**Camping lantern that kills insects**

**Who and why**
- Campers and people who eat outdoors want one small lamp that lights the table and kills the mosquitoes it draws.
- It is carried in a rucksack's side pocket, stands on a table, or hangs above one and lights it.

**Targets**
- Size: at most 100 mm across and 160 mm high when packed. Mass: at most 260 g.
- Light: 70 lm, for 8 h. Light and trap together: 5 h. Each switches separately.
- Full charge within 5 h from a phone charger, with the micro USB lead we already pack (mouth 6.9 x 1.85 mm, plug body 10.6 x 8.5 mm).
- Kills insects from 4 mm long to 5 mm thick.
- Hangs from a line up to 8 mm thick that is tied at both ends, and bears four times its own weight there. Nothing loose to lose.

**Safety and surroundings**
- IP24 to IEC 60529. An 8 mm rod, our measure of a small child's finger, must not get in to the live parts.
- Plastic that touches high-voltage parts: UL 94 V-0.
- Survives a hot car at 60 °C.
- The owner can change the battery with a small screwdriver, without soldering.

**Business**
- 100,000 a year.
- Works cost at most 7 euros, battery included, to sell at about 25.

**Our works**
- We mould plastics and assemble small electrical goods by hand.
- A mould may have four side slides at most.
- Nobody solders on a lantern that has its battery in.

---

## What the brief asks in numbers

- **Energy.** Six white LEDs at 45 mA take 0.27 A x 3.7 V = 1 W, or 8 Wh in 8 h. Light and trap together are allowed 1.4 W, or 7 Wh in 5 h.
- **Hanging.** At 230 g, four times the weight is 4 x 0.23 x 9.81 = 9 N.
- **Heat.** Air sealed in at 20 °C gains 101 kPa x 40/293 = 14 kPa at 60 °C. Over the dome's 77.6 mm bore that pushes with 65 N.
- **Openings.** Slots must pass a 5 mm insect and stop an 8 mm rod.

## Where the battery goes, and which end hangs

| Choice | Taken | Rejected | Why it loses |
|---|---|---|---|
| Battery | one 18650 pack, 2.4 Ah, 8.9 Wh, 47 g | three AA NiMH cells, about 27 g each | 230 - 47 + 81 = 264 g, over the limit |
| Its place | upright, inside the grid's column | lying across, under the dome | adds 18.6 mm to 145 mm: 164 mm, unless dome or windows shrink |
| Hanging end | the narrow foot, dome down | a bail over the dome | hung dome up, it lights the branches and not the table |
| Grid | two wires wound on a moulded former | two welded wire cages | two more made parts and their spacers, against the cost limit |
| Hanger | handle with a folding hook | closed handle alone | can't go over a line tied at both ends |

The order from the foot is: switches and charger, grid with the cell inside it, main board, white LEDs, dome. The outside is 89 mm across and 145 mm high.

## A grid that insects reach and fingers don't

The cage has two windows, each with six 3 mm slats that leave 5.9 mm slots. An upright in the middle of each window halves the slats' span. Behind the slots, the wires lie more than 13 mm inside its outer face.

The former is a clear column with eight ribs. Two 0.5 mm wires lie alternately in notches 3.4 mm apart, which leaves 2.9 mm between them, and 2.8 mm where both step up across a bay. A 4 mm insect bridges that. The grid is planned for about 700 V, or 250 V/mm, far below the roughly 3,000 V/mm at which air breaks down.

Ultraviolet LEDs under the main board shine down through the clear tray. A metallised cone inside the column throws the light out between the slats, and its ribs hold the cell.

## One dry room through a wet cage

Insects need an open cage, so rain gets in too. When the lantern stands, it leaves by four drains. Dome, column and switch well form one dry room, so leads run inside the column without glands. Two O-rings of 1.5 mm cord, at the dome's skirt and in the well, have 1.18 mm of room: a squeeze of 21 to 22%. A silicone key pad, a port plug, screw plugs and drops of sealant close the rest.

The hot-air push of 65 N lands on the collar. Its four catches grip 0.5 mm behind beads on the cage. I estimate a hold of 170 N, to be tested.

## Hanging from the foot

The half-ring handle folds into the foot and swings 94 degrees. Its 3.6 mm pegs pull on saddles of the end cover. Three screws pass the load to the former, so the cage only rides along. Small silicone blocks only brake the pegs.

The hook lies in the handle's rim and opens 35 degrees, until its heel meets the handle's web. The mouth is then 9.5 mm, and the tip hangs 9.1 mm below the crown. The 9 N passes 26.6 mm beside the hook's pin, while the heel's push has a lever of only about 4.1 mm. The heel therefore takes 9 x 26.6 / 4.1 = 58 N, and the pin about 60 N. Bending at the hook's eye is 239 N mm / 11 mm³ = 22 MPa. With the pin's own spring pressure I expect about 40 MPa, so both parts are glass-filled nylon.

The pin is a coiled spring pin in plain 1.55 mm holes. It needs no riveting, and its friction holds the hook where it is left.

## Pieces and how they are made

At 100,000 a year, moulds pay for every plastic shape.

| Piece | Material | Process and what it asks |
|---|---|---|
| Cage | ABS V-0 | moulding, core and four slides; inside widens upward |
| Former | clear PC V-0 | moulding, four slides that part on ribs; notches open sideways |
| Dome | opal PC | two-plate mould, parted under the flange |
| Collar | ABS | two-plate mould; 45 degree catches strip off the core |
| Reflector | ABS V-0 | moulding, metallised outside only; taper gives draft |
| Lid | white PC V-0 | two-plate mould; drafted ribs |
| Handle | PA6-GF30 | moulding, one slide for the hook's nest |
| Hook | PA6-GF30 | two-plate mould, parted along its middle |
| End cover | ABS V-0 | two-plate mould; hollow pillars |
| Key pad, port plug | silicone | compression moulding; thin webs, a barb that strips |
| Three boards | FR-4 | etched, placed, reflowed |
| Foam pad, screw plugs | foam, EPDM | die-cut discs |

Bought: cell pack with protection, thermistor and plug; grid wire by the spool; two O-rings; the spring pin; sealant; nine equal 2.2 x 9.5 thread-forming screws.

## Assembly, with the battery late

1. Pull the port plug's anchor into the cage and leave the flap open.
2. Wind both wires on the former, seal them, and fit the O-rings, reflector and main board. Solder the wire ends.
3. Lower this core into the cage.
4. Join hook and handle with the pin, and lay the pegs in their slots.
5. Draw the switch board's harness up the column. Fit board, key pad and end cover with three screws, then the screw plugs.
6. Now that soldering is over, push in the cell and plug it in.
7. Fit the lid with its foam pad and LED board, then dome and collar. Close the port last, so that no air is trapped under pressure.

## Check against the brief

| Target | Verdict |
|---|---|
| 100 x 160 mm | met: 89 x 145 mm |
| 260 g | met: 230 g |
| 70 lm | to be tested: 50 x 45 / 32 = 70 lm at best outside the opal dome, so the LEDs must be of a brighter grade |
| Light 8 h | met by sum: 8.9 / 1 = 8.9 h |
| Both 5 h | met by sum: 8.9 / 1.4 = 6.4 h |
| Separate switching | met: two keys |
| Charge in 5 h | to be tested: 2.4 Ah / 0.58 A = 4.1 h plus the taper, longer if the charger runs hot |
| Our USB lead | met: the port is at least 12 x 9 mm; close to the socket the former's plain edge would lie 4 mm above the port's centre, and the plug needs 4.25 mm, so a notch 0.5 mm deep in that edge gives 4.5 mm and leaves a 0.75 mm lip under the foot seal |
| Insects 4 to 5 mm | sizes met; killing to be tested |
| 8 mm line | met: 9.5 mm mouth |
| Nothing loose | met: the port plug has a strap, and the hook stays on its pin |
| Four times its weight | to be tested: about 40 MPa expected |
| IP24, 8 mm rod | IP24 open until the cage has drain holes for hanging in rain; rod to be tested: slots are 5.9 mm at rest, and opening one to 8 mm takes up to 8 x 3.5 = 28 N on each neighbouring slat |
| V-0 at high voltage | to be tested: former and lid are V-0 plastics, and the sealant drops on the wires are a V-0 grade, but that rating depends on thickness: the thinnest walls are little over 1 mm, the former's lip over the USB notch is 0.75 mm, and the drops are 1.5 mm high; each grade must be listed V-0 at its thickness here, or the part thickened |
| 60 °C | to be tested: the collar must hold the 65 N for hours, though warm ABS creeps, and the cell must be rated for storage at 60 °C |
| Battery change | collar, dome, two screws and plugged leads suit a small screwdriver, but taking off the lid also bares the high-voltage joints: open until the main board's circuit has a bleed resistor that empties them, and the owner's manual says to switch the trap off first |
| Four slides | met: cage and former take four each, the handle one |
| No soldering with battery in | met: it goes in at step 6, after the last joint |
| 7 euros | not costed; spool wire, one screw size and one dry room serve it, but parts, moulds and hand work must be added up before release |

Weak spots, of which I accept only the keys' place:

- **Light.** At 32 mA per LED I'd expect only about 50 lm outside the dome. 70 lm takes about 1 W, on which a 2 Ah cell would last 7.4 h. So each LED gets 45 mA, and the cell holds 2.4 Ah in the same size: 2.4 x 3.7 / 1 = 8.9 h. As 50 x 45 / 32 = 70 lm leaves nothing to spare, and charging takes 4.1 h plus the taper, both must still be measured. LEDs also give a little less per mA as the current rises, so the LED board needs a brighter grade than this sum assumes.
- **Slats.** Without the middle uprights the longest ones would span about 100 mm. As a straight beam fixed at both ends, one would bend at least 0.3 mm per newton, and 3.5 N on each neighbouring slat would open a slot to 5.9 + 2 x 0.3 x 3.5 = 8 mm. The uprights halve the span, which cuts the bend to about an eighth and shades a little light. Opening a slot to 8 mm then takes up to 8 x 3.5 = 28 N on each slat; a pushed rod must still prove it.
- **Keys and charge light** are in the foot: the standing lantern must be lifted to use or see them.
- **Cell length.** The foam leaves 65.4 mm before it is squeezed. That suits a 67 mm pack, but not a 70 mm one, so the owner's manual must name the size.
- **Hook's eye.** Its wall is only about 1 mm, since the hook is 3.8 mm wide. If it fails at four times the weight, the hook must be widened there.
- **Reflector.** It surrounds the cell, so it is moulded in the cage's V-0 ABS and not in plain ABS; how that takes the metal coating has to be tried.
- **Hung in rain**, water can lie against the dome's seal and rise to the tray, where it would join the two grid wires. This stays open: the cage needs drain holes near the dome's flange, which aren't in the model yet, and the splash test must be done hanging too.

design.py (build123d, millimetres) builds the pieces and their assembly, and ends with product, the parts list, where each made piece names the folder of its shop programs. Its other words: bodies: what moves as one, the first standing still; joins: how the copies of a body hold; joints: a tree, each at 0 in the pose drawn; holds_by: the pair that keeps a setting, or hand, or load; lifted: off the floor for this move; stops: copies that meet at the end of a range; cables: drawn only; order: each copy with the way it comes from, and how far; show: about six seconds of the product at work; set: formed after fitting; in_place: wound, tied or threaded where it sits; limbs: a latch, tab or flap that bends as part of its piece; yearly: how many are made in a year; spec: the ratings, loads, sizes and flows of such a product.

FILE: design.py
"""Rechargeable camping lantern with an insect grid, standing on its hook end."""
from functools import cache
from math import cos, radians, sin, sqrt, tan

from build123d import *


DRAFT = 0.6
LEAN = tan(radians(DRAFT))

# Cage: its side is a bow that runs out into a line with draft
CAGE_R, BOW_R, BOW_Z = 44.4, 215, 89
KNEE_Z = BOW_Z - BOW_R * LEAN
WALL = 3
SEAM_Z = 97
SILL_Z, HEAD_Z = 23, 82.5
UPRIGHT_LOW, UPRIGHT_HIGH = 13, 14  # half widths at sill and head
BEVEL_DEEP, BEVEL_WIDE = 2.2, 3
SLATS, SLAT_H, SLAT_DEEP = 6, 3, 4.5
MIDDLE_W = 4  # upright in the middle of each window
SLAT_PITCH = (HEAD_Z - SILL_Z + SLAT_H) / (SLATS + 1)
GROOVE_W, GROOVE_DEEP, GROOVE_FROM, GROOVE_Z = 18, 1.2, 1.5, 81.5
RECESS_X, RECESS_Z = 0.8, 10
RIM_Z, CATCH_Z, RIM_R, BEAD_R = 100, 98.3, 42.55, 43.1  # snap rim under the collar
CATCH_W, PLAY = 12, 0.2  # width of the four catches, and the play between mouldings
WELL_R, WELL_BORE, WELL_Z0, WELL_Z1 = 19, 17.2, 4.3, 18.5  # dry well for the switch board
FLOOR = 2
PORT_W, PORT_H, PORT_Z = 12, 9, 10  # takes the 10.6 x 8.5 body of a USB micro-B plug
STOP_X, STOP_W = 24.5, 4  # rib that keeps the former from turning
ANCHOR_Z, ANCHOR_D = 23.3, 3
FLAP_Z, TONGUE_W, TONGUE_Z = 18, 7, 1.7  # the port plug's strap bends at FLAP_Z, and its tongue lifts it
GATE_R, GATE_ANGLE, GATE_D = 22.5, 65, 4  # pad under the base that takes the sprue

# Dome and collar
HEIGHT, DOME_R = 145, 40.3
DOME_WALL = 1.6
FLANGE_R, FLANGE_Z, SKIRT_Z = 42.5, 101.2, 90
COLLAR_R, COLLAR_Z = 44.5, 102.6
TAB_W, TAB_Z = 18, 88

# Handle and hook
PIVOT_X, PIVOT_Z = -4, 5.4
HANDLE_H, HANDLE_IN, LIP_R, LIP_Z = 8.8, 23, 29.5, 3.6
HANDLE_LOW_R, FORK_FROM = 29, 231  # the lower cheek's rim and end leave over 1.5 of wall round the hook's pin
FORK_H, UNDER_LIP_R, NIB_ANGLE = 5.8, 26.7, 218
WEB_R = 24.5  # back of the hook's nest
NEST_FROM, UNDER_LIP_FROM, NEST_TO = 85, 140, 248  # angles round the axis
PEG_D, PEG_Y, BEARING_Y, BEARING_WALL, EAR_Y, EAR_W = 3.6, 18.6, 20.7, 2.5, 20.4, 6
POCKET, POCKET_L, POCKET_W, POCKET_DEEP = (-5, -25.8), 6.4, 2.2, 6.6
HOOK_R, HOOK_W, HOOK_H, HEEL_ANGLE = 26.6, 3.8, 5.4, 246.5
TIP_ANGLE = 96  # the open hook's tip hangs 9 below its crown, beside a mouth of 9.5
PIN_D, PIN_ANGLE = 1.55, 237  # the holes in fork and hook: the middle of the 1.5 H12 that an ISO 8751 coiled spring pin takes
PIN_FREE_D, PIN_END_D, PIN_BORE, PIN_L, PIN_LEAD = 1.62, 1.4, 1.2, 9, 0.5  # that pin at its least free size, and cut to span both cheeks
HANDLE_SWING, HOOK_SWING = 94, 35

# Former, grid and reflector
FOOT_R, FOOT_Z, TRAY_Z = 28.2, 20, 83
COLUMN_R, COLUMN_SLOPE, SKIN = 14.6, 0.11, 1.6
RIBS, RIB_OUT, RIB_T = 8, 4.8, 1.6
BAY = 360 / RIBS
NOTCHES, NOTCH_Z, NOTCH_PITCH, NOTCH_DEEP = 18, 23.6, 3.4, 1.2
WIRE_D = 0.5
WIRE_SLIT, WIRE_TAIL = (-18.5, 10), 3  # each wire starts hooked through the foot
LEAD_R, SLEEVE_BORE, SLEEVE_D, CLINCH = 24, 3, 5.6, 3  # and ends in a sleeve that rises to the main board
TRAY_R, TRAY_IN, SPIGOT_Z = 38.5, 36.3, 14
CORD, SEAL_W = 1.5, 2.1  # O-ring cord and groove width
FOOT_SEAL_R, FOOT_SEAL_Z, TRAY_SEAL_R, TRAY_SEAL_Z = 16.15, 16.3, 37.6, 93
CELL_D, CELL_L, CELL_Z = 18.6, 67, 25.6  # 18650 cell with its protection
CELL_TOP = CELL_Z + CELL_L
LUG_W, LUG_H = 2, 2  # keeps the reflector from turning
FOAM_D, FOAM_T = 14, 5

# Lid over the cell and the main board
LID_R, LID_FLAT_R, LID_Z, LID_T, LID_RIB_Y = 37.3, 23, 106, 2, 9
CUP_BORE, CUP_R, CUP_Z = 9.5, 11.2, 87

# Boards, keys and screws
BOARD_T = 1.6
SWITCH_BOARD_R, SWITCH_BOARD_Z, SWITCH_H = 16.8, 11.2, 5
MAIN_R, MAIN_Z, LED_BOARD_R = 37.8, 96, 22.5
MAIN_TOP = MAIN_Z + BOARD_T
CELL_HOLE_R, LEAD_WAY_W, LEAD_WAY_R = CUP_R + 0.5, 8, 15.5  # the cell passes through the main board, and the leads beside it
BOARD_TURN = BAY / 2  # the wires rise midway between two ribs
POST_R, POST_D, LED_SCREW_R = 32, 4.5, 5.5
PILLAR_X, PILLAR_R, PILLAR_D, PILLAR_ANGLE = 6.5, 12.5, 7, 112
SCREW_D, SCREW_L, PILOT_D, CLEAR_D = 2.2, 9.5, 1.9, 2.4
PILOT_L = SCREW_L - BOARD_T + 0.6
HEAD_ROOM_D, SEAT_T, BUNG_D, BUNG_T = 4.8, 2, 6.8, 1
COVER_T, PAD_T, PAD_R, BRAKE_W, BRAKE_SQUEEZE = 2.4, 1, 18.6, 1.4, 0.3
PAD_RIM_W, PAD_RIM_H = 1.2, 2.4
KEYS = [(8.5, 8.7), (8.5, -8.7)]  # beside the raised handle
KEY_D, WEB_W, WEB_T, KEY_GAP, KEY_TILT = 7, 1.6, 0.6, 0.3, 7
INDICATOR, SOCKET_X = (0.8, 0), 16  # charge light and the face of the USB micro-B socket
HARNESS_R, LEAD_D, LEAD_PITCH, PLUG_PITCH = 10.1, 0.8, 2, 1.25
PLUG_WAY = (9.5, 4)  # passes a five-way PicoBlade plug, 8 x 3.2
SWITCH_HARNESS, LAMP_PADS = (-13, -4), [(0, 19.2), (0, 15.2)]  # solder pads
HARNESS_SOCKET, CELL_SOCKET, LAMP_SOCKET = (-2.5, -26), (-10, -26), (8, -26)  # first pin of each


def polar(r, angle):
    return r * cos(radians(angle)), r * sin(radians(angle))


def cage_r(z, depth=0):
    """The cage's radius at height z, depth under its skin."""
    bow = sqrt(BOW_R**2 - (BOW_Z - min(z, KNEE_Z)) ** 2) - BOW_R
    return CAGE_R + bow + max(z - KNEE_Z, 0) * LEAN - depth


def column_r(z, out=0):
    """The former's radius at height z, out from its skin."""
    return COLUMN_R + (z - FOOT_Z) * COLUMN_SLOPE + out


SLAT_LEVELS = [SILL_Z + k * SLAT_PITCH - SLAT_H for k in range(1, SLATS + 1)]
NOTCH_LEVELS = [NOTCH_Z + k * NOTCH_PITCH for k in range(NOTCHES)]
PIN_AT = polar(HOOK_R, PIN_ANGLE)
PILLARS = [(PILLAR_X, 0), polar(PILLAR_R, PILLAR_ANGLE), polar(PILLAR_R, -PILLAR_ANGLE)]
POSTS = [polar(POST_R, BOARD_TURN + 90 * k) for k in range(4)]  # for the lid and the main board in turn
LID_SCREWS, LED_SCREWS = [[(side * r, 0) for side in (1, -1)] for r in (POST_R, LED_SCREW_R)]
WIRE_SLITS = [WIRE_SLIT, (-WIRE_SLIT[0], -WIRE_SLIT[1])]
WIRE_LEADS = [polar(LEAD_R, BOARD_TURN + a) for a in (0, 180)]
ON_BASE = (Align.CENTER, Align.CENTER, Align.MIN)


def turned(*outline):
    """A body of revolution about the axis from its (r, z) outline."""
    with BuildPart() as body:
        with BuildSketch(Plane.XZ):
            Polygon(*outline, align=None)
        revolve(axis=Axis.Z)
    return body.part


@cache
def barrel(depth, z0=-1, z1=COLLAR_Z):
    """The cage's outer shape, depth under its skin."""
    low, middle, knee, high = [(cage_r(z, depth), z) for z in (z0, KNEE_Z / 2, KNEE_Z, z1)]
    with BuildPart() as body:
        with BuildSketch(Plane.XZ):
            with BuildLine():
                ThreePointArc(low, middle, knee)
                Polyline(knee, high, (0, z1), (0, z0), low)
            make_face()
        revolve(axis=Axis.Z)
    return body.part


@cache
def windows():
    with BuildPart() as body:
        with BuildSketch(Plane.YZ) as outline:
            Polygon((UPRIGHT_LOW, SILL_Z), (60, SILL_Z), (60, HEAD_Z), (UPRIGHT_HIGH, HEAD_Z), align=None)
            fillet(outline.vertices().sort_by(Axis.X)[:2], 1.5)
            mirror(about=Plane.YZ)
        extrude(amount=60, both=True)
    return body.part


def tab(play):
    """The collar's tab, drawn out along -x."""
    half = TAB_W / 2 + play
    with BuildPart() as body:
        with BuildSketch(Plane.YZ) as outline:
            Polygon((half - 1, TAB_Z), (half, SEAM_Z), (half + 5, SEAM_Z), (half + 5, SEAM_Z + 1), (0, SEAM_Z + 1), (0, TAB_Z), align=None)
            fillet([v for v in outline.vertices() if 0 < v.X < half + 1], 3)
            mirror(about=Plane.YZ)
        extrude(amount=-60)
    return body.part.moved(Pos(0, 0, -play))


def catches(*outline):
    """Four short lengths of a ring with this (r, z) outline, sloped both ways so that collar and rim bend past each other."""
    with BuildPart() as body:
        with BuildSketch():
            Rectangle(2 * COLLAR_R, CATCH_W)
            Rectangle(CATCH_W, 2 * COLLAR_R)
        extrude(amount=COLLAR_Z)
        add(turned(*outline), mode=Mode.INTERSECT)
    return body.part


def slats():
    with BuildPart() as rings:
        for z in SLAT_LEVELS:
            with BuildSketch(Plane.XZ) as section:
                top = z + SLAT_H
                Polygon((cage_r(z, SLAT_DEEP), z), (cage_r(z, 0.1), z + 0.2), (cage_r(top, 0.3), top - 0.2), (cage_r(z, SLAT_DEEP - 0.1), top), align=None)
                fillet(section.vertices().sort_by(Axis.X)[-2:], 0.9)
            revolve(axis=Axis.Z)
        add(barrel(WALL - 0.4) - windows(), mode=Mode.SUBTRACT)
    return rings.part


def middle_uprights():
    """One in each window halves the slats' span. It covers their inner ends, so that the core still draws."""
    low, high, half = SILL_Z - BEVEL_WIDE, HEAD_Z + BEVEL_WIDE, MIDDLE_W / 2
    outside = [(cage_r(z, 0.6), z) for z in (low, *SLAT_LEVELS, high)]
    inside = [(cage_r(z, SLAT_DEEP + 0.1), z + SLAT_H) for z in reversed(SLAT_LEVELS)]
    with BuildPart() as uprights:
        with BuildSketch():  # narrower outward, for the slides
            Polygon((half + 50 * LEAN, 0), (half, 50), (-half, 50), (-half - 50 * LEAN, 0), (-half, -50), (half, -50), align=None)
        extrude(amount=COLLAR_Z)
        add(turned(*outside, (cage_r(high, WALL - 0.2), high), *inside, (cage_r(SILL_Z, WALL - 0.1), SILL_Z), (cage_r(low, WALL - 0.2), low)), mode=Mode.INTERSECT)
    return uprights.part


def edge_breaks():
    """Between the slats the uprights' sharp inner edges are broken."""
    with BuildPart() as breaks:
        for top in [*SLAT_LEVELS, HEAD_Z]:
            for z in (max(top + SLAT_H - SLAT_PITCH + 0.2, SILL_Z + 1.5), min(top - 0.2, HEAD_Z - 1.5)):
                y = UPRIGHT_LOW + (UPRIGHT_HIGH - UPRIGHT_LOW) * (z - SILL_Z) / (HEAD_Z - SILL_Z)
                with BuildSketch(Plane.XY.offset(z)), Locations((sqrt(cage_r(z, WALL) ** 2 - y**2), y)):
                    Polygon((0.5, 0.1), (-0.5, 0.1), (-0.1, -0.5), align=None)
            loft()
        mirror(about=Plane.XZ)
        mirror(about=Plane.YZ)
    return breaks.part


def cage_room():
    """The inside of the cage, round the well."""
    floor = WELL_Z0 + FLOOR
    with BuildPart() as ridges:
        with BuildSketch(Plane.YZ) as outline:
            Polygon((9.5, 0), (7, GROOVE_Z - 1.5), (-7, GROOVE_Z - 1.5), (-9.5, 0), align=None)
            fillet(outline.vertices().group_by(Axis.Y)[-1], 6)
        extrude(amount=60, both=True)
        add(barrel(WALL + 1), mode=Mode.SUBTRACT)
    with BuildPart() as room:
        add(barrel(WALL, floor))
        add(ridges.part, mode=Mode.SUBTRACT)
        add(turned((0, 0), (WELL_R + 0.3, 0), (WELL_R + 0.1, WELL_Z1), (0, WELL_Z1)), mode=Mode.SUBTRACT)
        with BuildSketch():  # step over the handle
            with Locations((RECESS_X + FLOOR, 0)):
                Rectangle(50, 90, align=(Align.MAX, Align.CENTER))
        extrude(amount=RECESS_Z + FLOOR, taper=1, mode=Mode.SUBTRACT)
        with BuildSketch():  # roof of the port
            Rectangle(50, PORT_W + 2 * FLOOR, align=(Align.MIN, Align.CENTER))
        extrude(amount=PORT_Z + PORT_H / 2 + FLOOR, taper=1, mode=Mode.SUBTRACT)
        with BuildSketch(Plane.XY.offset(FOOT_Z)):
            with Locations((STOP_X, 0)):
                Rectangle(10, STOP_W, align=(Align.MIN, Align.CENTER))
        extrude(amount=PORT_Z - FOOT_Z, taper=-DRAFT, mode=Mode.SUBTRACT)
    return room.part


def well_bore():  # with a lead-in for the O-ring
    mouth = WELL_BORE + (WELL_Z1 - WELL_Z0) * LEAN
    return turned((0, WELL_Z0), (WELL_BORE, WELL_Z0), (mouth, WELL_Z1 - 0.8), (mouth + 0.4, WELL_Z1), (0, WELL_Z1))


def handle_recess():
    slot = (PEG_D + PLAY) / 2
    with BuildPart() as recess:
        with BuildSketch():
            with Locations((RECESS_X, 0)):
                Rectangle(50, 90, align=(Align.MAX, Align.CENTER))
        extrude(amount=RECESS_Z, taper=DRAFT)
        with BuildSketch():  # room for the end cover
            Circle(HANDLE_IN)
            with PolarLocations(GATE_R, 1, GATE_ANGLE):
                Circle(GATE_D / 2, mode=Mode.SUBTRACT)
        extrude(amount=WELL_Z0, taper=DRAFT)
        with BuildSketch():  # a fingernail gets behind the port plug's tongue here
            with Locations((HANDLE_IN, 0)):
                Trapezoid(TONGUE_W + 2.5, 8, 84, rotation=90)
        extrude(amount=WELL_Z0, taper=DRAFT)
        with BuildSketch(Plane.XY.offset(WELL_Z0)):  # the well and the pegs' bearings stay
            Circle(WELL_R)
        extrude(amount=RECESS_Z, taper=-DRAFT, mode=Mode.SUBTRACT)
        with BuildSketch(Plane.XY.offset(WELL_Z0)):
            with Locations((PIVOT_X - slot - BEARING_WALL, 0)):
                Rectangle(12, 2 * BEARING_Y, align=(Align.MIN, Align.CENTER))
        extrude(amount=RECESS_Z, taper=-DRAFT, mode=Mode.SUBTRACT)
        for side in (1, -1):
            with BuildSketch(Plane.XZ.offset(side * (PEG_Y - PLAY))):
                with Locations((PIVOT_X, PIVOT_Z - PLAY / 2)):  # the brake holds the peg up against the slot's end
                    Circle(slot)
                    Polygon((-slot, 0), (-slot - 0.1, -4), (slot + 0.1, -4), (slot, 0), align=None)
            extrude(amount=side * 4)
    return recess.part


def make_cage():
    with BuildPart() as grooves:
        with BuildSketch(Plane.YZ):
            with Locations((0, GROOVE_FROM)):
                RectangleRounded(GROOVE_W, GROOVE_Z - GROOVE_FROM, 6, align=(Align.CENTER, Align.MIN))
        extrude(amount=60, both=True)
        add(barrel(GROOVE_DEEP), mode=Mode.SUBTRACT)
    with BuildPart() as cage:
        add(barrel(0, 0, SEAM_Z))
        fillet(cage.edges().sort_by(Axis.Z)[0], 1)
        add(turned((0, SEAM_Z), (RIM_R, SEAM_Z), (RIM_R, RIM_Z), (0, RIM_Z)))
        add(catches((RIM_R - 0.5, CATCH_Z), (RIM_R, CATCH_Z), (BEAD_R, CATCH_Z + 0.55), (BEAD_R, CATCH_Z + 0.8), (RIM_R, RIM_Z), (RIM_R - 0.5, RIM_Z)))
        add(cage_room(), mode=Mode.SUBTRACT)
        add(windows(), mode=Mode.SUBTRACT)
        skin = [e for e in cage.edges(Select.NEW) if abs(Vector((e @ 0.5).X, (e @ 0.5).Y).length - cage_r((e @ 0.5).Z)) < 0.01]
        chamfer(skin, BEVEL_WIDE, BEVEL_DEEP, reference=cage.faces().sort_by(SortBy.AREA)[-1])
        add(slats())
        add(middle_uprights())
        add(edge_breaks(), mode=Mode.SUBTRACT)
        add(grooves.part, mode=Mode.SUBTRACT)
        add(tab(PLAY) - turned((0, 0), (BEAD_R, 0), (BEAD_R, RIM_Z), (0, RIM_Z)), mode=Mode.SUBTRACT)
        add(handle_recess(), mode=Mode.SUBTRACT)
        add(well_bore(), mode=Mode.SUBTRACT)
        with BuildSketch(Plane.YZ.offset(WELL_BORE - 2)):  # charging port
            with Locations((0, PORT_Z)):
                RectangleRounded(PORT_W, PORT_H, 1.5)
        extrude(amount=18, taper=-DRAFT, mode=Mode.SUBTRACT)
        with Locations(Pos(cage_r(ANCHOR_Z, 2), 0, ANCHOR_Z) * Rot(0, 90, 0)):
            Cylinder(ANCHOR_D / 2, 8, mode=Mode.SUBTRACT)
        with PolarLocations(WELL_R + 2.4, 4, 45):  # drains
            Cylinder(1.2, RECESS_Z + FLOOR + 1, align=ON_BASE, mode=Mode.SUBTRACT)
    return cage.part


def make_collar():
    bore = BEAD_R + 0.1
    with BuildPart() as collar:
        with BuildSketch(Plane.XZ) as section:
            Polygon((bore, SEAM_Z), (COLLAR_R, SEAM_Z), (COLLAR_R - 0.1, COLLAR_Z), (DOME_R + 0.1, COLLAR_Z), (DOME_R + 0.15, FLANGE_Z), (bore - 0.05, FLANGE_Z), align=None)
            fillet(section.vertices().group_by(Axis.Y)[-1].sort_by(Axis.X)[-1], 1)
            fillet(section.vertices().filter_by_position(Axis.Y, FLANGE_Z - 0.1, FLANGE_Z + 0.1).sort_by(Axis.X)[-1], 0.5)
        revolve(axis=Axis.Z)
        add(catches((bore + 0.3, SEAM_Z), (bore + 0.3, CATCH_Z + 0.9), (RIM_R + 0.05, CATCH_Z), (RIM_R + 0.05, CATCH_Z - 0.3), (bore, SEAM_Z)))
        add(tab(0) & turned((bore + 0.1, TAB_Z), (COLLAR_R - 0.1, TAB_Z), (COLLAR_R, SEAM_Z), (bore, SEAM_Z)))
    return collar.part


def make_dome():
    bore = DOME_R - DOME_WALL
    with BuildPart() as dome:
        with BuildSketch(Plane.XZ):
            with Locations((0, RIM_Z)):
                Ellipse(DOME_R, HEIGHT - RIM_Z)
                Rectangle(FLANGE_R, FLANGE_Z - RIM_Z, align=Align.MIN)
                Ellipse(bore, HEIGHT - RIM_Z - DOME_WALL, mode=Mode.SUBTRACT)
                Rectangle(HEIGHT, HEIGHT, align=Align.MIN, mode=Mode.INTERSECT)
            Polygon((bore + 0.5, SKIRT_Z), (DOME_R - 0.12, SKIRT_Z), (DOME_R, RIM_Z), (bore, RIM_Z), (bore + 0.1, SKIRT_Z + 1.2), align=None)
        revolve(axis=Axis.Z)
    return dome.part


def grid_rib():
    with BuildPart() as rib:
        with BuildSketch(Plane.XZ):
            low, high = FOOT_Z - 0.5, TRAY_Z + 0.5
            Polygon((column_r(low, -0.5), low), (column_r(low, RIB_OUT), low), (column_r(high, RIB_OUT), high), (column_r(high, -0.5), high), align=None)
            with Locations([(column_r(z, RIB_OUT - NOTCH_DEEP), z) for z in NOTCH_LEVELS]):
                Polygon((0, -0.4), (2, -1), (2, 1), (0, 0.4), align=None, mode=Mode.SUBTRACT)
        extrude(amount=RIB_T, both=True)
        with BuildSketch():
            Polygon((COLUMN_R - 1, -RIB_T / 2), (FOOT_R, -RIB_T / 2 + 0.16), (FOOT_R, RIB_T / 2 - 0.16), (COLUMN_R - 1, RIB_T / 2), align=None)
        extrude(amount=MAIN_Z, mode=Mode.INTERSECT)
    return rib.part

def make_former():
    spigot, deck = WELL_BORE - 0.1, TRAY_Z + SKIN
    groove = lambda r, floor, z: [(r, z - SEAL_W / 2), (floor, z - SEAL_W / 2), (floor, z + SEAL_W / 2), (r, z + SEAL_W / 2)]
    with BuildPart() as former:
        with BuildSketch(Plane.XZ) as section:
            Polygon((0, WELL_Z1), (spigot - 2.5, WELL_Z1), (spigot - 2.4, SPIGOT_Z), (spigot, SPIGOT_Z), *groove(spigot, FOOT_SEAL_R, FOOT_SEAL_Z),
                    (spigot, WELL_Z1), (WELL_R + 0.2, WELL_Z1), (FOOT_R, WELL_Z1 + 0.15), (FOOT_R, FOOT_Z), (column_r(FOOT_Z + 0.2), FOOT_Z + 0.2),
                    (column_r(TRAY_Z), TRAY_Z), (TRAY_R, TRAY_Z + 0.25), *groove(TRAY_R, TRAY_SEAL_R, TRAY_SEAL_Z), (TRAY_R, MAIN_Z),
                    (TRAY_IN, MAIN_Z), (TRAY_IN - 0.15, deck), (column_r(deck, -SKIN), deck), (column_r(FOOT_Z, -SKIN), FOOT_Z), (0, FOOT_Z), align=None)
            fillet([v for v in section.vertices() if v.Y > FOOT_Z + 0.1 and v.X < TRAY_IN - 0.1], 0.6)
        revolve(axis=Axis.Z)
        rib = grid_rib()
        with PolarLocations(0, RIBS):
            add(rib)
        for places, root, tip, pilot in ((PILLARS, WELL_Z1, SWITCH_BOARD_Z + BOARD_T, PILOT_L - SEAT_T), (POSTS, deck, MAIN_Z, -PILOT_L)):  # screw bosses
            with BuildSketch(Plane.XY.offset(tip)):
                with Locations(places):
                    Circle(POST_D / 2)
            extrude(amount=root - tip, taper=-DRAFT)
            with BuildSketch(Plane.XY.offset(tip)):
                with Locations(places):
                    Circle(PILOT_D / 2)
            extrude(amount=pilot, taper=DRAFT, mode=Mode.SUBTRACT)
        with Locations((0, COLUMN_R - 3, FOOT_Z)):
            Box(LUG_W, 4, LUG_H, align=ON_BASE)
        with Locations((SOCKET_X, 0, PORT_Z)):  # notch in the lower edge, for the body of the USB plug
            Box(8, PORT_W, PORT_H, mode=Mode.SUBTRACT)
        with BuildSketch(Plane.XY.offset(WELL_Z1)):
            with Locations((FOOT_R, 0)):  # passes the port plug's anchor and takes the cage's rib
                Rectangle(15, STOP_W + 2 * PLAY)
            with Locations((PLUG_WAY[1] / 2 - HARNESS_R - 0.5, 0)):  # for the harness
                RectangleRounded(*PLUG_WAY, 1, rotation=90)
            with PolarLocations(0, 2), Locations((WIRE_SLIT[0] + WIRE_D / 2, WIRE_SLIT[1])):  # for the wires' starts
                Polygon((0, -WIRE_D), (0, WIRE_D), (-10, 0.8), (-10, -0.8), align=None)
        extrude(amount=2, mode=Mode.SUBTRACT)
        for d, taper, mode in ((SLEEVE_D, -DRAFT, Mode.ADD), (SLEEVE_BORE + 0.3, DRAFT, Mode.SUBTRACT)):  # the wires' sleeves
            with BuildSketch(Plane.XY.offset(MAIN_Z)):
                with Locations(WIRE_LEADS):
                    Circle(d / 2)
            extrude(amount=deck - MAIN_Z, taper=taper, mode=mode)
        with BuildSketch(Plane.XY.offset(deck)):
            with Locations(WIRE_LEADS):
                Circle(WIRE_D)
        extrude(amount=-2, mode=Mode.SUBTRACT)
    return former.part

def make_grid_wire():
    """Wound taut from rib to rib: level over four ribs, then up one notch across the next bay."""
    levels = [z for z in NOTCH_LEVELS for _ in range(RIBS // 2)][2:-1]
    turns = [(*polar(column_r(z, RIB_OUT - NOTCH_DEEP + WIRE_D + 0.05), 180 + k * BAY), z) for k, z in enumerate(levels)]
    x, y = WIRE_SLIT
    under = WELL_Z1 - WIRE_D / 2
    start = [(x, y - WIRE_TAIL, under), (x, y, under), (x, y, FOOT_Z + 2.3)]
    top = MAIN_TOP + WIRE_D / 2 + 0.05  # drawn tight through the main board and clinched on its pad
    end = [(*WIRE_LEADS[0], TRAY_Z - 0.5), (*WIRE_LEADS[0], top), (*polar(LEAD_R - CLINCH, BOARD_TURN), top)]
    with BuildPart() as wire:
        with BuildLine() as path:
            FilletPolyline(*start, *turns, *end, radius=WIRE_D)
        with BuildSketch(Plane(start[0], z_dir=(0, 1, 0))):
            Circle(WIRE_D / 2)
        sweep(path=path.wire())
    return wire.part


def make_reflector():
    outside = lambda z: column_r(z, -SKIN - 0.1)
    inside = lambda z: outside(z) - 1.4
    with BuildPart() as rib:  # centres and carries the cell
        with BuildSketch(Plane.XZ):
            Polygon((6, FOOT_Z), (inside(FOOT_Z) + 0.5, FOOT_Z), (inside(62) + 0.5, 62), (CELL_D / 2 + 0.4, 54), (CELL_D / 2 + PLAY / 2, CELL_Z), (6, CELL_Z), align=None)
        extrude(amount=1, both=True)
        with BuildSketch(Plane.XY.offset(FOOT_Z)):
            Rectangle(2 * FOOT_R, 1.7)
        extrude(amount=42, taper=DRAFT, mode=Mode.INTERSECT)
    with BuildPart() as reflector:
        with BuildSketch(Plane.XZ):
            Polygon((inside(FOOT_Z), FOOT_Z), (outside(FOOT_Z), FOOT_Z), (outside(TRAY_Z), TRAY_Z), (inside(TRAY_Z), TRAY_Z), align=None)
        revolve(axis=Axis.Z)
        with PolarLocations(0, 3):
            add(rib.part)
        with Locations((0, COLUMN_R - 3, FOOT_Z)):
            Box(LUG_W + 0.2, 6, LUG_H + 0.2, align=ON_BASE, mode=Mode.SUBTRACT)
    return reflector.part


def make_lid():
    """Holds the cell's top in a cup, covers the high-voltage joints and carries the LED board."""
    under = LID_Z - LID_T
    room = turned((CUP_R, MAIN_TOP), (LID_R - LID_T + 0.1, MAIN_TOP), (LID_R - LID_T, COLLAR_Z - 1.6), (LID_FLAT_R - 0.2, under), (CUP_R + 0.1, under))
    with BuildPart() as ribs:  # they stiffen it, and part the leads from the high-voltage side
        with BuildSketch(Plane.XY.offset(MAIN_TOP)):
            with GridLocations(0, 2 * LID_RIB_Y, 1, 2):
                Rectangle(2 * LID_R, 1.3)
            with Locations(LID_SCREWS):
                Circle(PILLAR_D / 2 + 0.4)
        extrude(amount=LID_Z - MAIN_TOP, taper=-DRAFT)
    with BuildPart() as lid:
        add(turned((0, MAIN_Z), (CUP_BORE - 0.05, MAIN_Z), (CUP_BORE + 0.05, CUP_Z + 1), (CUP_BORE + 0.6, CUP_Z), (CUP_R - 0.15, CUP_Z), (CUP_R, MAIN_TOP),
                   (LID_R, MAIN_TOP), (LID_R - 0.1, COLLAR_Z), (LID_FLAT_R, LID_Z), (CUP_BORE, LID_Z), (CUP_BORE - 0.1, MAIN_Z + LID_T), (0, MAIN_Z + LID_T)))
        add(room - ribs.part, mode=Mode.SUBTRACT)
        for places, d, depth, taper, mode in ((LED_SCREWS, POST_D, LID_Z - MAIN_Z - LID_T, -DRAFT, Mode.ADD), (LED_SCREWS, PILOT_D, PILOT_L, DRAFT, Mode.SUBTRACT),
                                              (LID_SCREWS, HEAD_ROOM_D, LID_Z - MAIN_TOP - SEAT_T, DRAFT, Mode.SUBTRACT)):
            with BuildSketch(Plane.XY.offset(LID_Z)):
                with Locations(places):
                    Circle(d / 2)
            extrude(amount=-depth, taper=taper, mode=mode)
        with Locations([(*at, MAIN_TOP) for at in LID_SCREWS]):
            Cylinder(CLEAR_D / 2, SEAT_T, align=ON_BASE, mode=Mode.SUBTRACT)
        with BuildSketch(Plane.XY.offset(CUP_Z)):  # for the cell's lead
            with Locations((0, CUP_BORE)):
                Rectangle(5, 5)
        extrude(amount=MAIN_Z - CUP_Z - 1, taper=2, mode=Mode.SUBTRACT)
        with BuildSketch(Plane.XY.offset(LID_Z)):  # for the LED board's lead and plug
            with Locations((Vector(LAMP_PADS[0]) + LAMP_PADS[1]) / 2):
                RectangleRounded(5, 7, 1)
        extrude(amount=-LID_T, mode=Mode.SUBTRACT)
    return lid.part


def sector(start, end, *outline):
    """Part of a ring with this (r, z) outline, between two angles round the axis."""
    with BuildPart() as body:
        with BuildSketch(Plane.XZ.rotated((0, 0, start))):
            Polygon(*outline, align=None)
        revolve(axis=Axis.Z, revolution_arc=end - start)
    return body.part


def hook_nest():
    """The room for the hook in the handle's rim, over a narrow lip with a nib."""
    half, out = FORK_H / 2, WEB_R + 6
    web = lambda z: (WEB_R + z * LEAN, z)
    with BuildPart() as nest:
        add(sector(UNDER_LIP_FROM, FORK_FROM, (UNDER_LIP_R, -HANDLE_H), (out, -HANDLE_H), (out, 0), (UNDER_LIP_R, 0)))
        fillet(nest.edges().filter_by(Axis.Z).sort_by_distance(PIN_AT)[0], 1)  # root of the lower cheek
        with PolarLocations(UNDER_LIP_R - 1.6, 1, NIB_ANGLE):
            Cylinder(2.2, 2 * HANDLE_H, mode=Mode.SUBTRACT)
        add(sector(NEST_FROM, UNDER_LIP_FROM, web(-HANDLE_H), (out, -HANDLE_H), (out, half + 0.2), web(half)))  # open below, to pick out the tip
        add(sector(UNDER_LIP_FROM, NEST_TO, web(-half), (out, -half - 0.2), (out, half + 0.2), web(half)))
    return nest.part


def make_handle():
    half = HANDLE_H / 2
    with BuildPart() as handle:
        with BuildSketch(Plane.XZ):
            with BuildLine():
                Polyline((LIP_R - 0.8, half), (HANDLE_IN + 0.1, half), (HANDLE_IN, 0), (HANDLE_IN + 0.1, -half), (HANDLE_LOW_R, -half), (LIP_R, LIP_Z))
                RadiusArc((LIP_R, LIP_Z), (LIP_R - 0.8, half), -0.9)
            make_face()
        revolve(axis=Axis.Z)
        with BuildSketch(Plane.XZ):
            SlotCenterPoint((PIVOT_X - 20, 0), (PIVOT_X, 0), HANDLE_H)
        extrude(amount=40, both=True, mode=Mode.INTERSECT)
        with Locations([Pos(PIVOT_X, side * PEG_Y) * Rot(-90 * side, 0, 0) for side in (1, -1)]):  # pegs
            Cylinder(PEG_D / 2, HANDLE_IN + 1 - PEG_Y, align=ON_BASE)
        add(hook_nest(), mode=Mode.SUBTRACT)
        with BuildSketch(Plane.XY.offset(half)):  # the solid end is cored out
            with Locations(POCKET):
                SlotOverall(POCKET_L, POCKET_W)
        extrude(amount=-POCKET_DEEP, taper=1, mode=Mode.SUBTRACT)
        with Locations(PIN_AT):  # plain hole through both cheeks
            Cylinder(PIN_D / 2, HANDLE_H, mode=Mode.SUBTRACT)
    return handle.part


def make_hook():
    with BuildPart() as hook:
        with BuildSketch() as outline:
            SlotArc(Edge.make_circle(HOOK_R, start_angle=TIP_ANGLE, end_angle=270), HOOK_W)
            Polygon((0, 0), polar(40, HEEL_ANGLE), polar(40, 290), align=None, mode=Mode.SUBTRACT)
            with Locations(Vector(PIN_AT) + Vector(polar(HOOK_R, PIN_ANGLE - 180 - HOOK_SWING))):  # open, the heel lies on the handle's web
                Circle(WEB_R, mode=Mode.SUBTRACT)
            fillet(outline.vertices().sort_by(Axis.Y)[0], 0.5)
            fillet(outline.vertices().sort_by_distance(PIN_AT)[0], 5)  # clears the web on the way
        extrude(amount=HOOK_H / 2, taper=1.5)
        mirror(about=Plane.XY)
        with Locations(PIN_AT):  # bore, and the bosses that centre it in the fork
            Cylinder(HOOK_W / 2 - 0.3, FORK_H - PLAY)
            Cylinder(PIN_D / 2, HANDLE_H, mode=Mode.SUBTRACT)
    return hook.part


def make_end_cover():
    with BuildPart() as cover:
        with BuildSketch():
            Circle(WELL_R)
            with Locations((PIVOT_X, 0)):
                RectangleRounded(EAR_W, 2 * EAR_Y, 0.5)
            with Locations(KEYS):
                Circle(KEY_D / 2 + 0.3, mode=Mode.SUBTRACT)
            with Locations(INDICATOR):
                Circle(1.2, mode=Mode.SUBTRACT)
        extrude(amount=COVER_T)
        with BuildSketch(Plane.XY.offset(COVER_T)):  # saddles that carry the handle's pegs, slotted for the brakes
            with Locations((PIVOT_X, 0)):
                RectangleRounded(EAR_W, 2 * EAR_Y, 0.5)
                Rectangle(BRAKE_W + PLAY, 2 * EAR_Y, mode=Mode.SUBTRACT)
            Circle(PAD_R + PLAY, mode=Mode.SUBTRACT)
        extrude(amount=WELL_Z0 - COVER_T - 0.1)
        with Locations(Pos(PIVOT_X, 0, PIVOT_Z) * Rot(90, 0, 0)):
            Cylinder((PEG_D + PLAY) / 2, 2 * EAR_Y, mode=Mode.SUBTRACT)
        with Locations(KEYS):  # dished for a fingertip
            Cone(KEY_D / 2 + 1.3, KEY_D / 2 + 0.3, 1, align=ON_BASE, mode=Mode.SUBTRACT)
        with BuildSketch(Plane.XY.offset(COVER_T)):
            with Locations(PILLARS):
                Circle(PILLAR_D / 2 + 0.1)
        extrude(amount=SWITCH_BOARD_Z - COVER_T, taper=DRAFT)
        with BuildSketch():
            with Locations(PILLARS):
                Circle(HEAD_ROOM_D / 2)
        extrude(amount=SWITCH_BOARD_Z - SEAT_T, taper=DRAFT, mode=Mode.SUBTRACT)
        with Locations(PILLARS):
            Cylinder(CLEAR_D / 2, SWITCH_BOARD_Z, align=ON_BASE, mode=Mode.SUBTRACT)
            Cylinder(BUNG_D / 2 + PLAY, BUNG_T + PLAY, align=ON_BASE, mode=Mode.SUBTRACT)
    return cover.part


def make_key_pad():
    with BuildPart() as pad:
        with BuildSketch():
            Circle(PAD_R)
            with Locations(PILLARS):
                Circle(PILLAR_D / 2 - 0.1, mode=Mode.SUBTRACT)
        extrude(amount=PAD_T)
        with BuildSketch():  # rim that seals on the well
            Circle(PAD_R)
            Circle(PAD_R - PAD_RIM_W, mode=Mode.SUBTRACT)
        extrude(amount=PAD_RIM_H)
        with BuildSketch():
            with Locations((PIVOT_X, 0)):
                Rectangle(BRAKE_W, 2 * PEG_Y)
                Rectangle(BRAKE_W, 2 * WELL_BORE, mode=Mode.SUBTRACT)
        extrude(amount=PAD_T)
        with BuildSketch():  # brake blocks, squeezed against the handle's pegs
            with Locations((PIVOT_X, 0)):
                with PolarLocations((PEG_Y + EAR_Y) / 2, 2, 90, rotate=False):
                    Rectangle(BRAKE_W, EAR_Y - PEG_Y)
        extrude(amount=PIVOT_Z - PEG_D / 2 - COVER_T + BRAKE_SQUEEZE)
        with BuildSketch(Plane.XY.offset(PAD_T)):  # thin webs
            with Locations(KEYS):
                Circle(KEY_D / 2 + WEB_W)
                Circle(KEY_D / 2, mode=Mode.SUBTRACT)
        extrude(amount=WEB_T - PAD_T, mode=Mode.SUBTRACT)
        with BuildSketch():
            with Locations(KEYS):
                Circle(KEY_D / 2)
        extrude(amount=0.3 - COVER_T)
        fillet(pad.edges().group_by(Axis.Z)[0], 0.6)
        with Locations(KEYS):  # nubs on the switches
            Cone(2.4, 1.8, SWITCH_BOARD_Z - SWITCH_H - KEY_GAP - COVER_T, align=ON_BASE)
    return pad.part


def make_port_plug():
    inner = cage_r(ANCHOR_Z, WALL + 1) - 0.6
    low, high = [Vector(cage_r(z, GROOVE_DEEP), 0, z) for z in (PORT_Z - PORT_H / 2, PORT_Z + PORT_H / 2)]
    slant = (high - low).length / PORT_H
    with BuildPart() as stopper:  # hollow: a neck, a bead 0.15 tight in the port, and a tapered nose
        for deep, over in ((-0.8, 0), (0.8, 0), (1.2, 0.55), (1.5, 0.55), (2.7, -1)):
            with BuildSketch(Plane((low + high) / 2 - (deep, 0, 0), x_dir=(0, 1, 0), z_dir=Vector(0, 1, 0).cross(high - low))):
                RectangleRounded(PORT_W + over, (PORT_H + over) * slant, 1.5 + over / 2)
        loft(ruled=True)
        with BuildSketch(Plane.YZ):
            with Locations((0, PORT_Z)):
                RectangleRounded(PORT_W - 2.5, PORT_H - 2.5, 0.6)
        extrude(amount=50, mode=Mode.SUBTRACT)
    with BuildPart() as plug:
        with BuildSketch(Plane.YZ):  # flap, strap and tongue
            with Locations((0, PORT_Z)):
                RectangleRounded(PORT_W + 3, PORT_H + 3, 4)
            with Locations((0, (PORT_Z + ANCHOR_Z) / 2)):
                SlotCenterToCenter(ANCHOR_Z - PORT_Z, 8, rotation=90)
            with Locations((0, TONGUE_Z)):
                RectangleRounded(TONGUE_W, PORT_H, 2, align=(Align.CENTER, Align.MIN))
        extrude(amount=50)
        add(barrel(GROOVE_DEEP), mode=Mode.SUBTRACT)
        add(stopper.part)
        with BuildSketch(Plane.XY.offset(ANCHOR_Z)):  # anchor: stem, barb and a tail to pull it in by
            Polygon((inner - 8.3, 0), (inner + 8, 0), (inner + 8, ANCHOR_D / 2), (inner, ANCHOR_D / 2), (inner, 2), (inner - 0.6, 2), (inner - 1.6, 1.3),
                    (inner - 5.8, 1.3), (inner - 6.4, 2), (inner - 7.5, 2), (inner - 8.3, 1), align=None)
        revolve(axis=Axis((0, 0, ANCHOR_Z), (1, 0, 0)))
        add(barrel(0), mode=Mode.INTERSECT)
    return plug.part


def disc(r, thickness, holes=()):
    with BuildPart() as body:
        with BuildSketch():
            Circle(r)
            for at, d in holes:
                with Locations(at):
                    Circle(d / 2, mode=Mode.SUBTRACT)
        extrude(amount=thickness)
    return body.part


# The switch board and the main board lie with their parts downward
SWITCH_PLACE = Pos(0, 0, SWITCH_BOARD_Z + BOARD_T) * Rot(180, 0, 0)
LID_PLACE = Rot(0, 0, BOARD_TURN)
MAIN_PLACE = LID_PLACE * Pos(0, 0, MAIN_TOP) * Rot(180, 0, 0)
LED_PLACE = LID_PLACE * Pos(0, 0, LID_Z)
SWITCH_HOLES = [(at, CLEAR_D) for at in PILLARS]
MAIN_HOLES = [(polar(POST_R, 90 * k), CLEAR_D) for k in range(4)]
LED_HOLES = [(at, CLEAR_D) for at in LED_SCREWS]
GRID_PADS, GRID_DRILL = [(LEAD_R, 0), (-LEAD_R, 0)], WIRE_D + 0.2


def make_switch_board():
    with BuildPart() as board:
        add(disc(SWITCH_BOARD_R, BOARD_T, SWITCH_HOLES))
        split(bisect_by=Plane.YZ.offset(SOCKET_X), keep=Keep.BOTTOM)
    return board.part


def cell_hole():
    with BuildSketch() as hole:
        Circle(CELL_HOLE_R)
        RectangleRounded(LEAD_WAY_W, LEAD_WAY_R, 1.5, align=(Align.CENTER, Align.MAX))
    return hole.sketch


def make_main_board():
    with BuildPart() as board:
        add(disc(MAIN_R, BOARD_T, MAIN_HOLES + [(at, GRID_DRILL) for at in GRID_PADS]))
        extrude(cell_hole(), BOARD_T, mode=Mode.SUBTRACT)
    return board.part


def make_led_board():
    return disc(LED_BOARD_R, BOARD_T, LED_HOLES)


def make_foam_pad():
    return disc(FOAM_D / 2, FOAM_T)


def make_screw_plug():  # self-adhesive; keeps rain off the cover's screws
    return disc(BUNG_D / 2, BUNG_T)


def make_cell():
    with BuildPart() as cell:
        Cylinder(CELL_D / 2, CELL_L, align=ON_BASE)
        fillet(cell.edges().filter_by(GeomType.CIRCLE), 0.5)
    return cell.part


def make_sealant():  # locks a grid wire's start, or closes the hole at its end
    return turned((WIRE_D / 2, 0), (SLEEVE_BORE / 2, 0), (0.6, 1.5), (WIRE_D / 2, 1.5))


def make_o_ring(bore):
    with BuildPart() as ring:
        Torus((bore + CORD) / 2, CORD / 2)
    return ring.part


def make_pin():  # pushed in flush; its coils close up and spring against cheeks and hook, which keeps it in and holds the hook
    bore, end, free = PIN_BORE / 2, PIN_END_D / 2, PIN_FREE_D / 2
    return turned((bore, 0), (end, 0), (free, -PIN_LEAD), (free, PIN_LEAD - PIN_L), (end, -PIN_L), (bore, -PIN_L))


def make_screw():
    with BuildPart() as screw:
        add(turned((0, -SCREW_L), (0.2, -SCREW_L), (SCREW_D / 2, 1.8 - SCREW_L), (SCREW_D / 2, 0), (2.1, 0), (2.1, 1), (1.4, 1.8), (0, 1.8)))
    return screw.part


if __name__ == "__main__":
    wire, screw = make_grid_wire(), make_screw()
    assembly = Compound(children=[
        Location() * make_cage(),  # Cage-1
        Location() * make_collar(),  # Collar-1
        Location() * make_dome(),  # Dome-1
        Location() * make_former(),  # Former-1
        Location() * make_reflector(),  # Reflector-1
        *[Rot(0, 0, a) * wire for a in (0, 180)],  # Grid wire
        Pos(0, 0, PIVOT_Z) * make_handle(),  # Handle-1
        Pos(0, 0, PIVOT_Z) * make_hook(),  # Hook-1
        Pos(*PIN_AT, PIVOT_Z + HANDLE_H / 2) * make_pin(),  # Hook pin-1
        Location() * make_end_cover(),  # End cover-1
        Pos(0, 0, COVER_T) * make_key_pad(),  # Key pad-1
        Location() * make_port_plug(),  # Port plug-1
        SWITCH_PLACE * make_switch_board(),  # Switch board-1
        MAIN_PLACE * make_main_board(),  # Main board-1
        LID_PLACE * make_lid(),  # Lid-1
        LED_PLACE * make_led_board(),  # LED board-1
        Pos(0, 0, CELL_Z) * make_cell(),  # Cell-1
        *[Pos(*at, TRAY_Z + SKIN) * make_sealant() for at in WIRE_LEADS],  # Sealant
        *[Pos(*at, FOOT_Z + 0.1) * make_sealant() for at in WIRE_SLITS],  # Sealant
        Pos(0, 0, (CELL_TOP + MAIN_Z - FOAM_T) / 2) * make_foam_pad(),  # Foam pad-1
        Pos(0, 0, FOOT_SEAL_Z) * make_o_ring(32),  # Foot seal-1
        Pos(0, 0, TRAY_SEAL_Z) * make_o_ring(75),  # Dome seal-1
        *[Pos(*at, MAIN_TOP) * screw for at in POSTS[1::2]],  # Screw
        *[LED_PLACE * Pos(*at, BOARD_T) * screw for at in LED_SCREWS],  # Screw
        *[Pos(*at, SWITCH_BOARD_Z - SEAT_T) * Rot(180, 0, 0) * screw for at in PILLARS],  # Screw
        *[Pos(*at, MAIN_TOP + SEAT_T) * screw for at in POSTS[::2]],  # Screw
        *[Pos(*at, PLAY) * make_screw_plug() for at in PILLARS],  # Screw plug
    ])


def on(place, x, y, z=0):
    """A point of a board or of the lid, in the product."""
    return list((place * Pos(x, y, z)).position)


def lead(colour, *through):
    return {"d": LEAD_D, "finish": colour + " plastic", "through": [["frame", at, way] for at, way in through]}

UP, DOWN, OUT = [0, 0, 1], [0, 0, -1], [*polar(1, BOARD_TURN + 90), 0]
LEADS = ["red", "black", "yellow", "white", "blue"]  # cell plus, ground, thermistor, light key, trap key
beside_cell = lambda k, z: ([*polar(HARNESS_R, 170 + 5 * k), z], UP)
into = lambda socket, k: (on(MAIN_PLACE, socket[0] + k * PLUG_PITCH, socket[1] + 4, -1.8), OUT)
cables = [
    *[lead(colour, (on(SWITCH_PLACE, SWITCH_HARNESS[0], SWITCH_HARNESS[1] + k * LEAD_PITCH), UP), beside_cell(k, WELL_Z1), beside_cell(k, 40), beside_cell(k, 62),
           *[(on(LID_PLACE, k - 2, LEAD_WAY_R - 1, z), UP) for z in (TRAY_Z, MAIN_TOP)], into(HARNESS_SOCKET, k)) for k, colour in enumerate(LEADS)],
    *[lead(colour, (on(LID_PLACE, k - 1, CELL_D / 2, CELL_TOP - 2), OUT), (on(LID_PLACE, k - 2, CELL_HOLE_R + 1, MAIN_TOP), UP), into(CELL_SOCKET, k))
      for k, colour in enumerate(LEADS[:3])],
    *[lead(colour, (on(LED_PLACE, *LAMP_PADS[k]), DOWN), into(LAMP_SOCKET, k)) for k, colour in enumerate(LEADS[:2])],
]
screws = lambda *numbers: [f"Screw-{n}" for n in numbers]
GREEN, GREY = "#96a20c plastic", "#424448 plastic"
product = {
    "name": "Camping lantern with insect grid",
    "yearly": 100000,

    "pieces": {
        "Cage": {"folder": "cage", "material": "ABS V0", "finish": GREEN},
        "Collar": {"folder": "collar", "material": "ABS", "finish": GREY},
        "Dome": {"folder": "dome", "material": "PC", "finish": "#e6e6ec opal plastic"},
        "Former": {"folder": "former", "material": "PC V0", "finish": "clear"},
        "Reflector": {"folder": "reflector", "material": "ABS V0", "finish": "#484a4a chrome", "inside": "black plastic"},
        "Lid": {"folder": "lid", "material": "PC V0", "finish": "white plastic"},
        "Handle": {"folder": "handle", "material": "PA6-GF30", "finish": GREY},
        "Hook": {"folder": "hook", "material": "PA6-GF30", "finish": GREY},
        "End cover": {"folder": "end_cover", "material": "ABS V0", "finish": GREY},
        "Key pad": {"folder": "key_pad", "material": "silicone", "finish": "light grey rubber"},  # translucent, for the charge light to show
        "Port plug": {"folder": "port_plug", "material": "silicone", "finish": "black rubber"},
        "Switch board": {"folder": "switch_board", "material": "FR4"},
        "Main board": {"folder": "main_board", "material": "FR4"},
        "LED board": {"folder": "led_board", "material": "FR4"},
        "Foam pad": {"folder": "foam_pad", "material": "foam", "finish": "black foam"},
        "Screw plug": {"folder": "screw_plug", "material": "rubber EPDM", "finish": "black rubber"},
        "Cell": {"bought": "18650 Li-ion cell 3.7 V 2400 mAh, with protection circuit, NTC thermistor and three-core lead with PicoBlade plug", "finish": "blue plastic", "grams": 47},
        "Grid wire": {"bought": "tinned stainless steel wire 0.5 mm, 1.2 m from the spool", "material": "stainless steel 304", "finish": "stainless steel", "set": True},
        "Sealant": {"bought": "drop of polyurethane sealant, UL 94 V-0", "material": "rubber", "finish": "black rubber"},
        "Foot seal": {"bought": "ORING 32x1.5"},
        "Dome seal": {"bought": "ORING 75x1.5"},
        "Hook pin": {"bought": "coiled spring pin 1.5 x 9, light duty, ISO 8751", "material": "stainless spring steel 301", "finish": "stainless steel"},
        "Screw": {"bought": "TAPPING 2.2x9.5", "material": "stainless steel 304"},
    },
    "bodies": {"frame": ["Cage-1"], "handle": ["Handle-1", "Hook pin-1"], "hook": ["Hook-1"]},
    "joins": [
        ["Collar-1", "Cage-1", "snap"],
        ["Port plug-1", "Cage-1", "snap"],
        ["Hook pin-1", "Handle-1", "press"],
        *[[f"Screw plug-{n}", "End cover-1", "glue"] for n in (1, 2, 3)],
        ["Foam pad-1", "Lid-1", "glue"],
        *[[f"Sealant-{n + end}", other, "glue"] for n in (1, 2) for end in (0, 2) for other in ("Former-1", f"Grid wire-{n}")],
        *[[f"Grid wire-{n}", "Former-1", "tie"] for n in (1, 2)],
        *[[f"Grid wire-{n}", "Main board-1", "solder"] for n in (1, 2)],
    ],
    "joints": [
        {"name": "handle", "type": "hinge", "on": "frame", "moves": "handle", "at": [PIVOT_X, 0, PIVOT_Z], "axis": [0, -1, 0], "range": [0, HANDLE_SWING],
         "lifted": True, "holds_by": ["Key pad-1", "Handle-1"]},
        {"name": "hook", "type": "hinge", "on": "handle", "moves": "hook", "at": [*PIN_AT, PIVOT_Z], "axis": UP, "range": [0, HOOK_SWING],
         "holds_by": ["Hook pin-1", "Hook-1"]},
    ],
    "limbs": [
        {"name": "port flap", "of": "Port plug-1", "box": [[WELL_R, -10, 0], [40, 10, FLAP_Z]], "at": [cage_r(FLAP_Z), 0, FLAP_Z], "axis": [0, -1, 0], "range": [0, 110]},
        *[{"name": name, "of": "Key pad-1", "box": [[x - KEY_D / 2 - 0.1, y - KEY_D / 2 - 0.1, -COVER_T], [x + KEY_D / 2 + 0.1, y + KEY_D / 2 + 0.1, 4]],
           "at": [x + KEY_D / 2 + WEB_W, y, WEB_T], "axis": [0, 1, 0], "range": [0, KEY_TILT]} for name, (x, y) in zip(("trap key", "light key"), KEYS)],
    ],
    "stops": [
        {"joint": "handle", "at": HANDLE_SWING, "between": ["Handle-1", "Cage-1"]},
        {"joint": "hook", "at": HOOK_SWING, "between": ["Hook-1", "Handle-1"]},
    ],
    "cables": cables,
    "order": [
        {"put": ["Cage-1"]},
        {"put": ["Port plug-1"], "from": [1, 0, 0], "travel": 25},  # its flap stays open until the dome is on, so that no air is trapped
        {"group": "core", "steps": [
            {"put": ["Former-1"]},
            {"put": ["Grid wire-1"], "in_place": "wound"},
            {"put": ["Grid wire-2"], "in_place": "wound"},
            {"put": [f"Sealant-{n}" for n in (1, 2, 3, 4)], "in_place": "poured"},
            {"put": ["Foot seal-1"], "from": DOWN, "travel": 10},
            {"put": ["Dome seal-1"], "from": UP, "travel": 15},
            {"put": ["Reflector-1"], "from": UP, "travel": 90},
            {"put": ["Main board-1"], "from": UP, "travel": 20},
            {"put": screws(1, 2), "from": UP, "travel": 20},
        ]},
        {"put": ["@core"], "from": UP, "travel": 100},
        {"group": "hanger", "steps": [
            {"put": ["Handle-1"]},
            {"put": ["Hook-1"], "from": [-1, 0, 0], "travel": 35},
            {"put": ["Hook pin-1"], "from": UP, "travel": 15},
        ]},
        {"put": ["@hanger"], "from": DOWN, "travel": 20},
        {"put": ["Switch board-1"], "from": DOWN, "travel": 20},  # its harness is drawn up through the empty column and plugged in
        {"group": "cover", "steps": [{"put": ["End cover-1"]}, {"put": ["Key pad-1"], "from": UP, "travel": 15}]},
        {"put": ["@cover"], "from": DOWN, "travel": 20},
        {"put": screws(5, 6, 7), "from": DOWN, "travel": 25},
        {"put": [f"Screw plug-{n}" for n in (1, 2, 3)], "from": DOWN, "travel": 10},
        {"put": ["Cell-1"], "from": UP, "travel": 90},  # plugged in after all soldering
        {"group": "lamp", "steps": [
            {"put": ["Lid-1"]},
            {"put": ["Foam pad-1"], "from": DOWN, "travel": 20},
            {"put": ["LED board-1"], "from": UP, "travel": 20},
            {"put": screws(3, 4), "from": UP, "travel": 20},
        ]},
        {"put": ["@lamp"], "from": UP, "travel": 30},
        {"put": screws(8, 9), "from": UP, "travel": 25},
        {"put": ["Dome-1"], "from": UP, "travel": 25},
        {"put": ["Collar-1"], "from": UP, "travel": 60},
    ],
    "show": [
        {"move": {"light key": KEY_TILT, "trap key": KEY_TILT}, "seconds": 0.3},
        {"move": {"light key": 0, "trap key": 0}, "seconds": 0.3},
        {"light": True, "seconds": 1},
        {"move": {"handle": HANDLE_SWING}, "seconds": 1.5},
        {"move": {"hook": HOOK_SWING, "port flap": 90}, "seconds": 1},
        {"move": {"hook": 0, "port flap": 0}, "seconds": 1},
        {"move": {"handle": 0}, "seconds": 1.5},
    ],
    "spec": {
        "size": [90, 90, HEIGHT], "grams": 230, "volts": 3.7, "watts": 1.4, "run_hours": 5,
        "ip": 24,  # splash-proof (IPX4); the slats keep out fingers, but not a wire
        # four times the lantern's weight, on the open hook against its stop and on the handle's crown
        "loads": [{"joint": "hook", "newtons": 9}, {"on": "Handle-1", "newtons": 9, "way": [-1, 0, 0], "at": [-HANDLE_IN, 0, PIVOT_Z]}],
    },
}
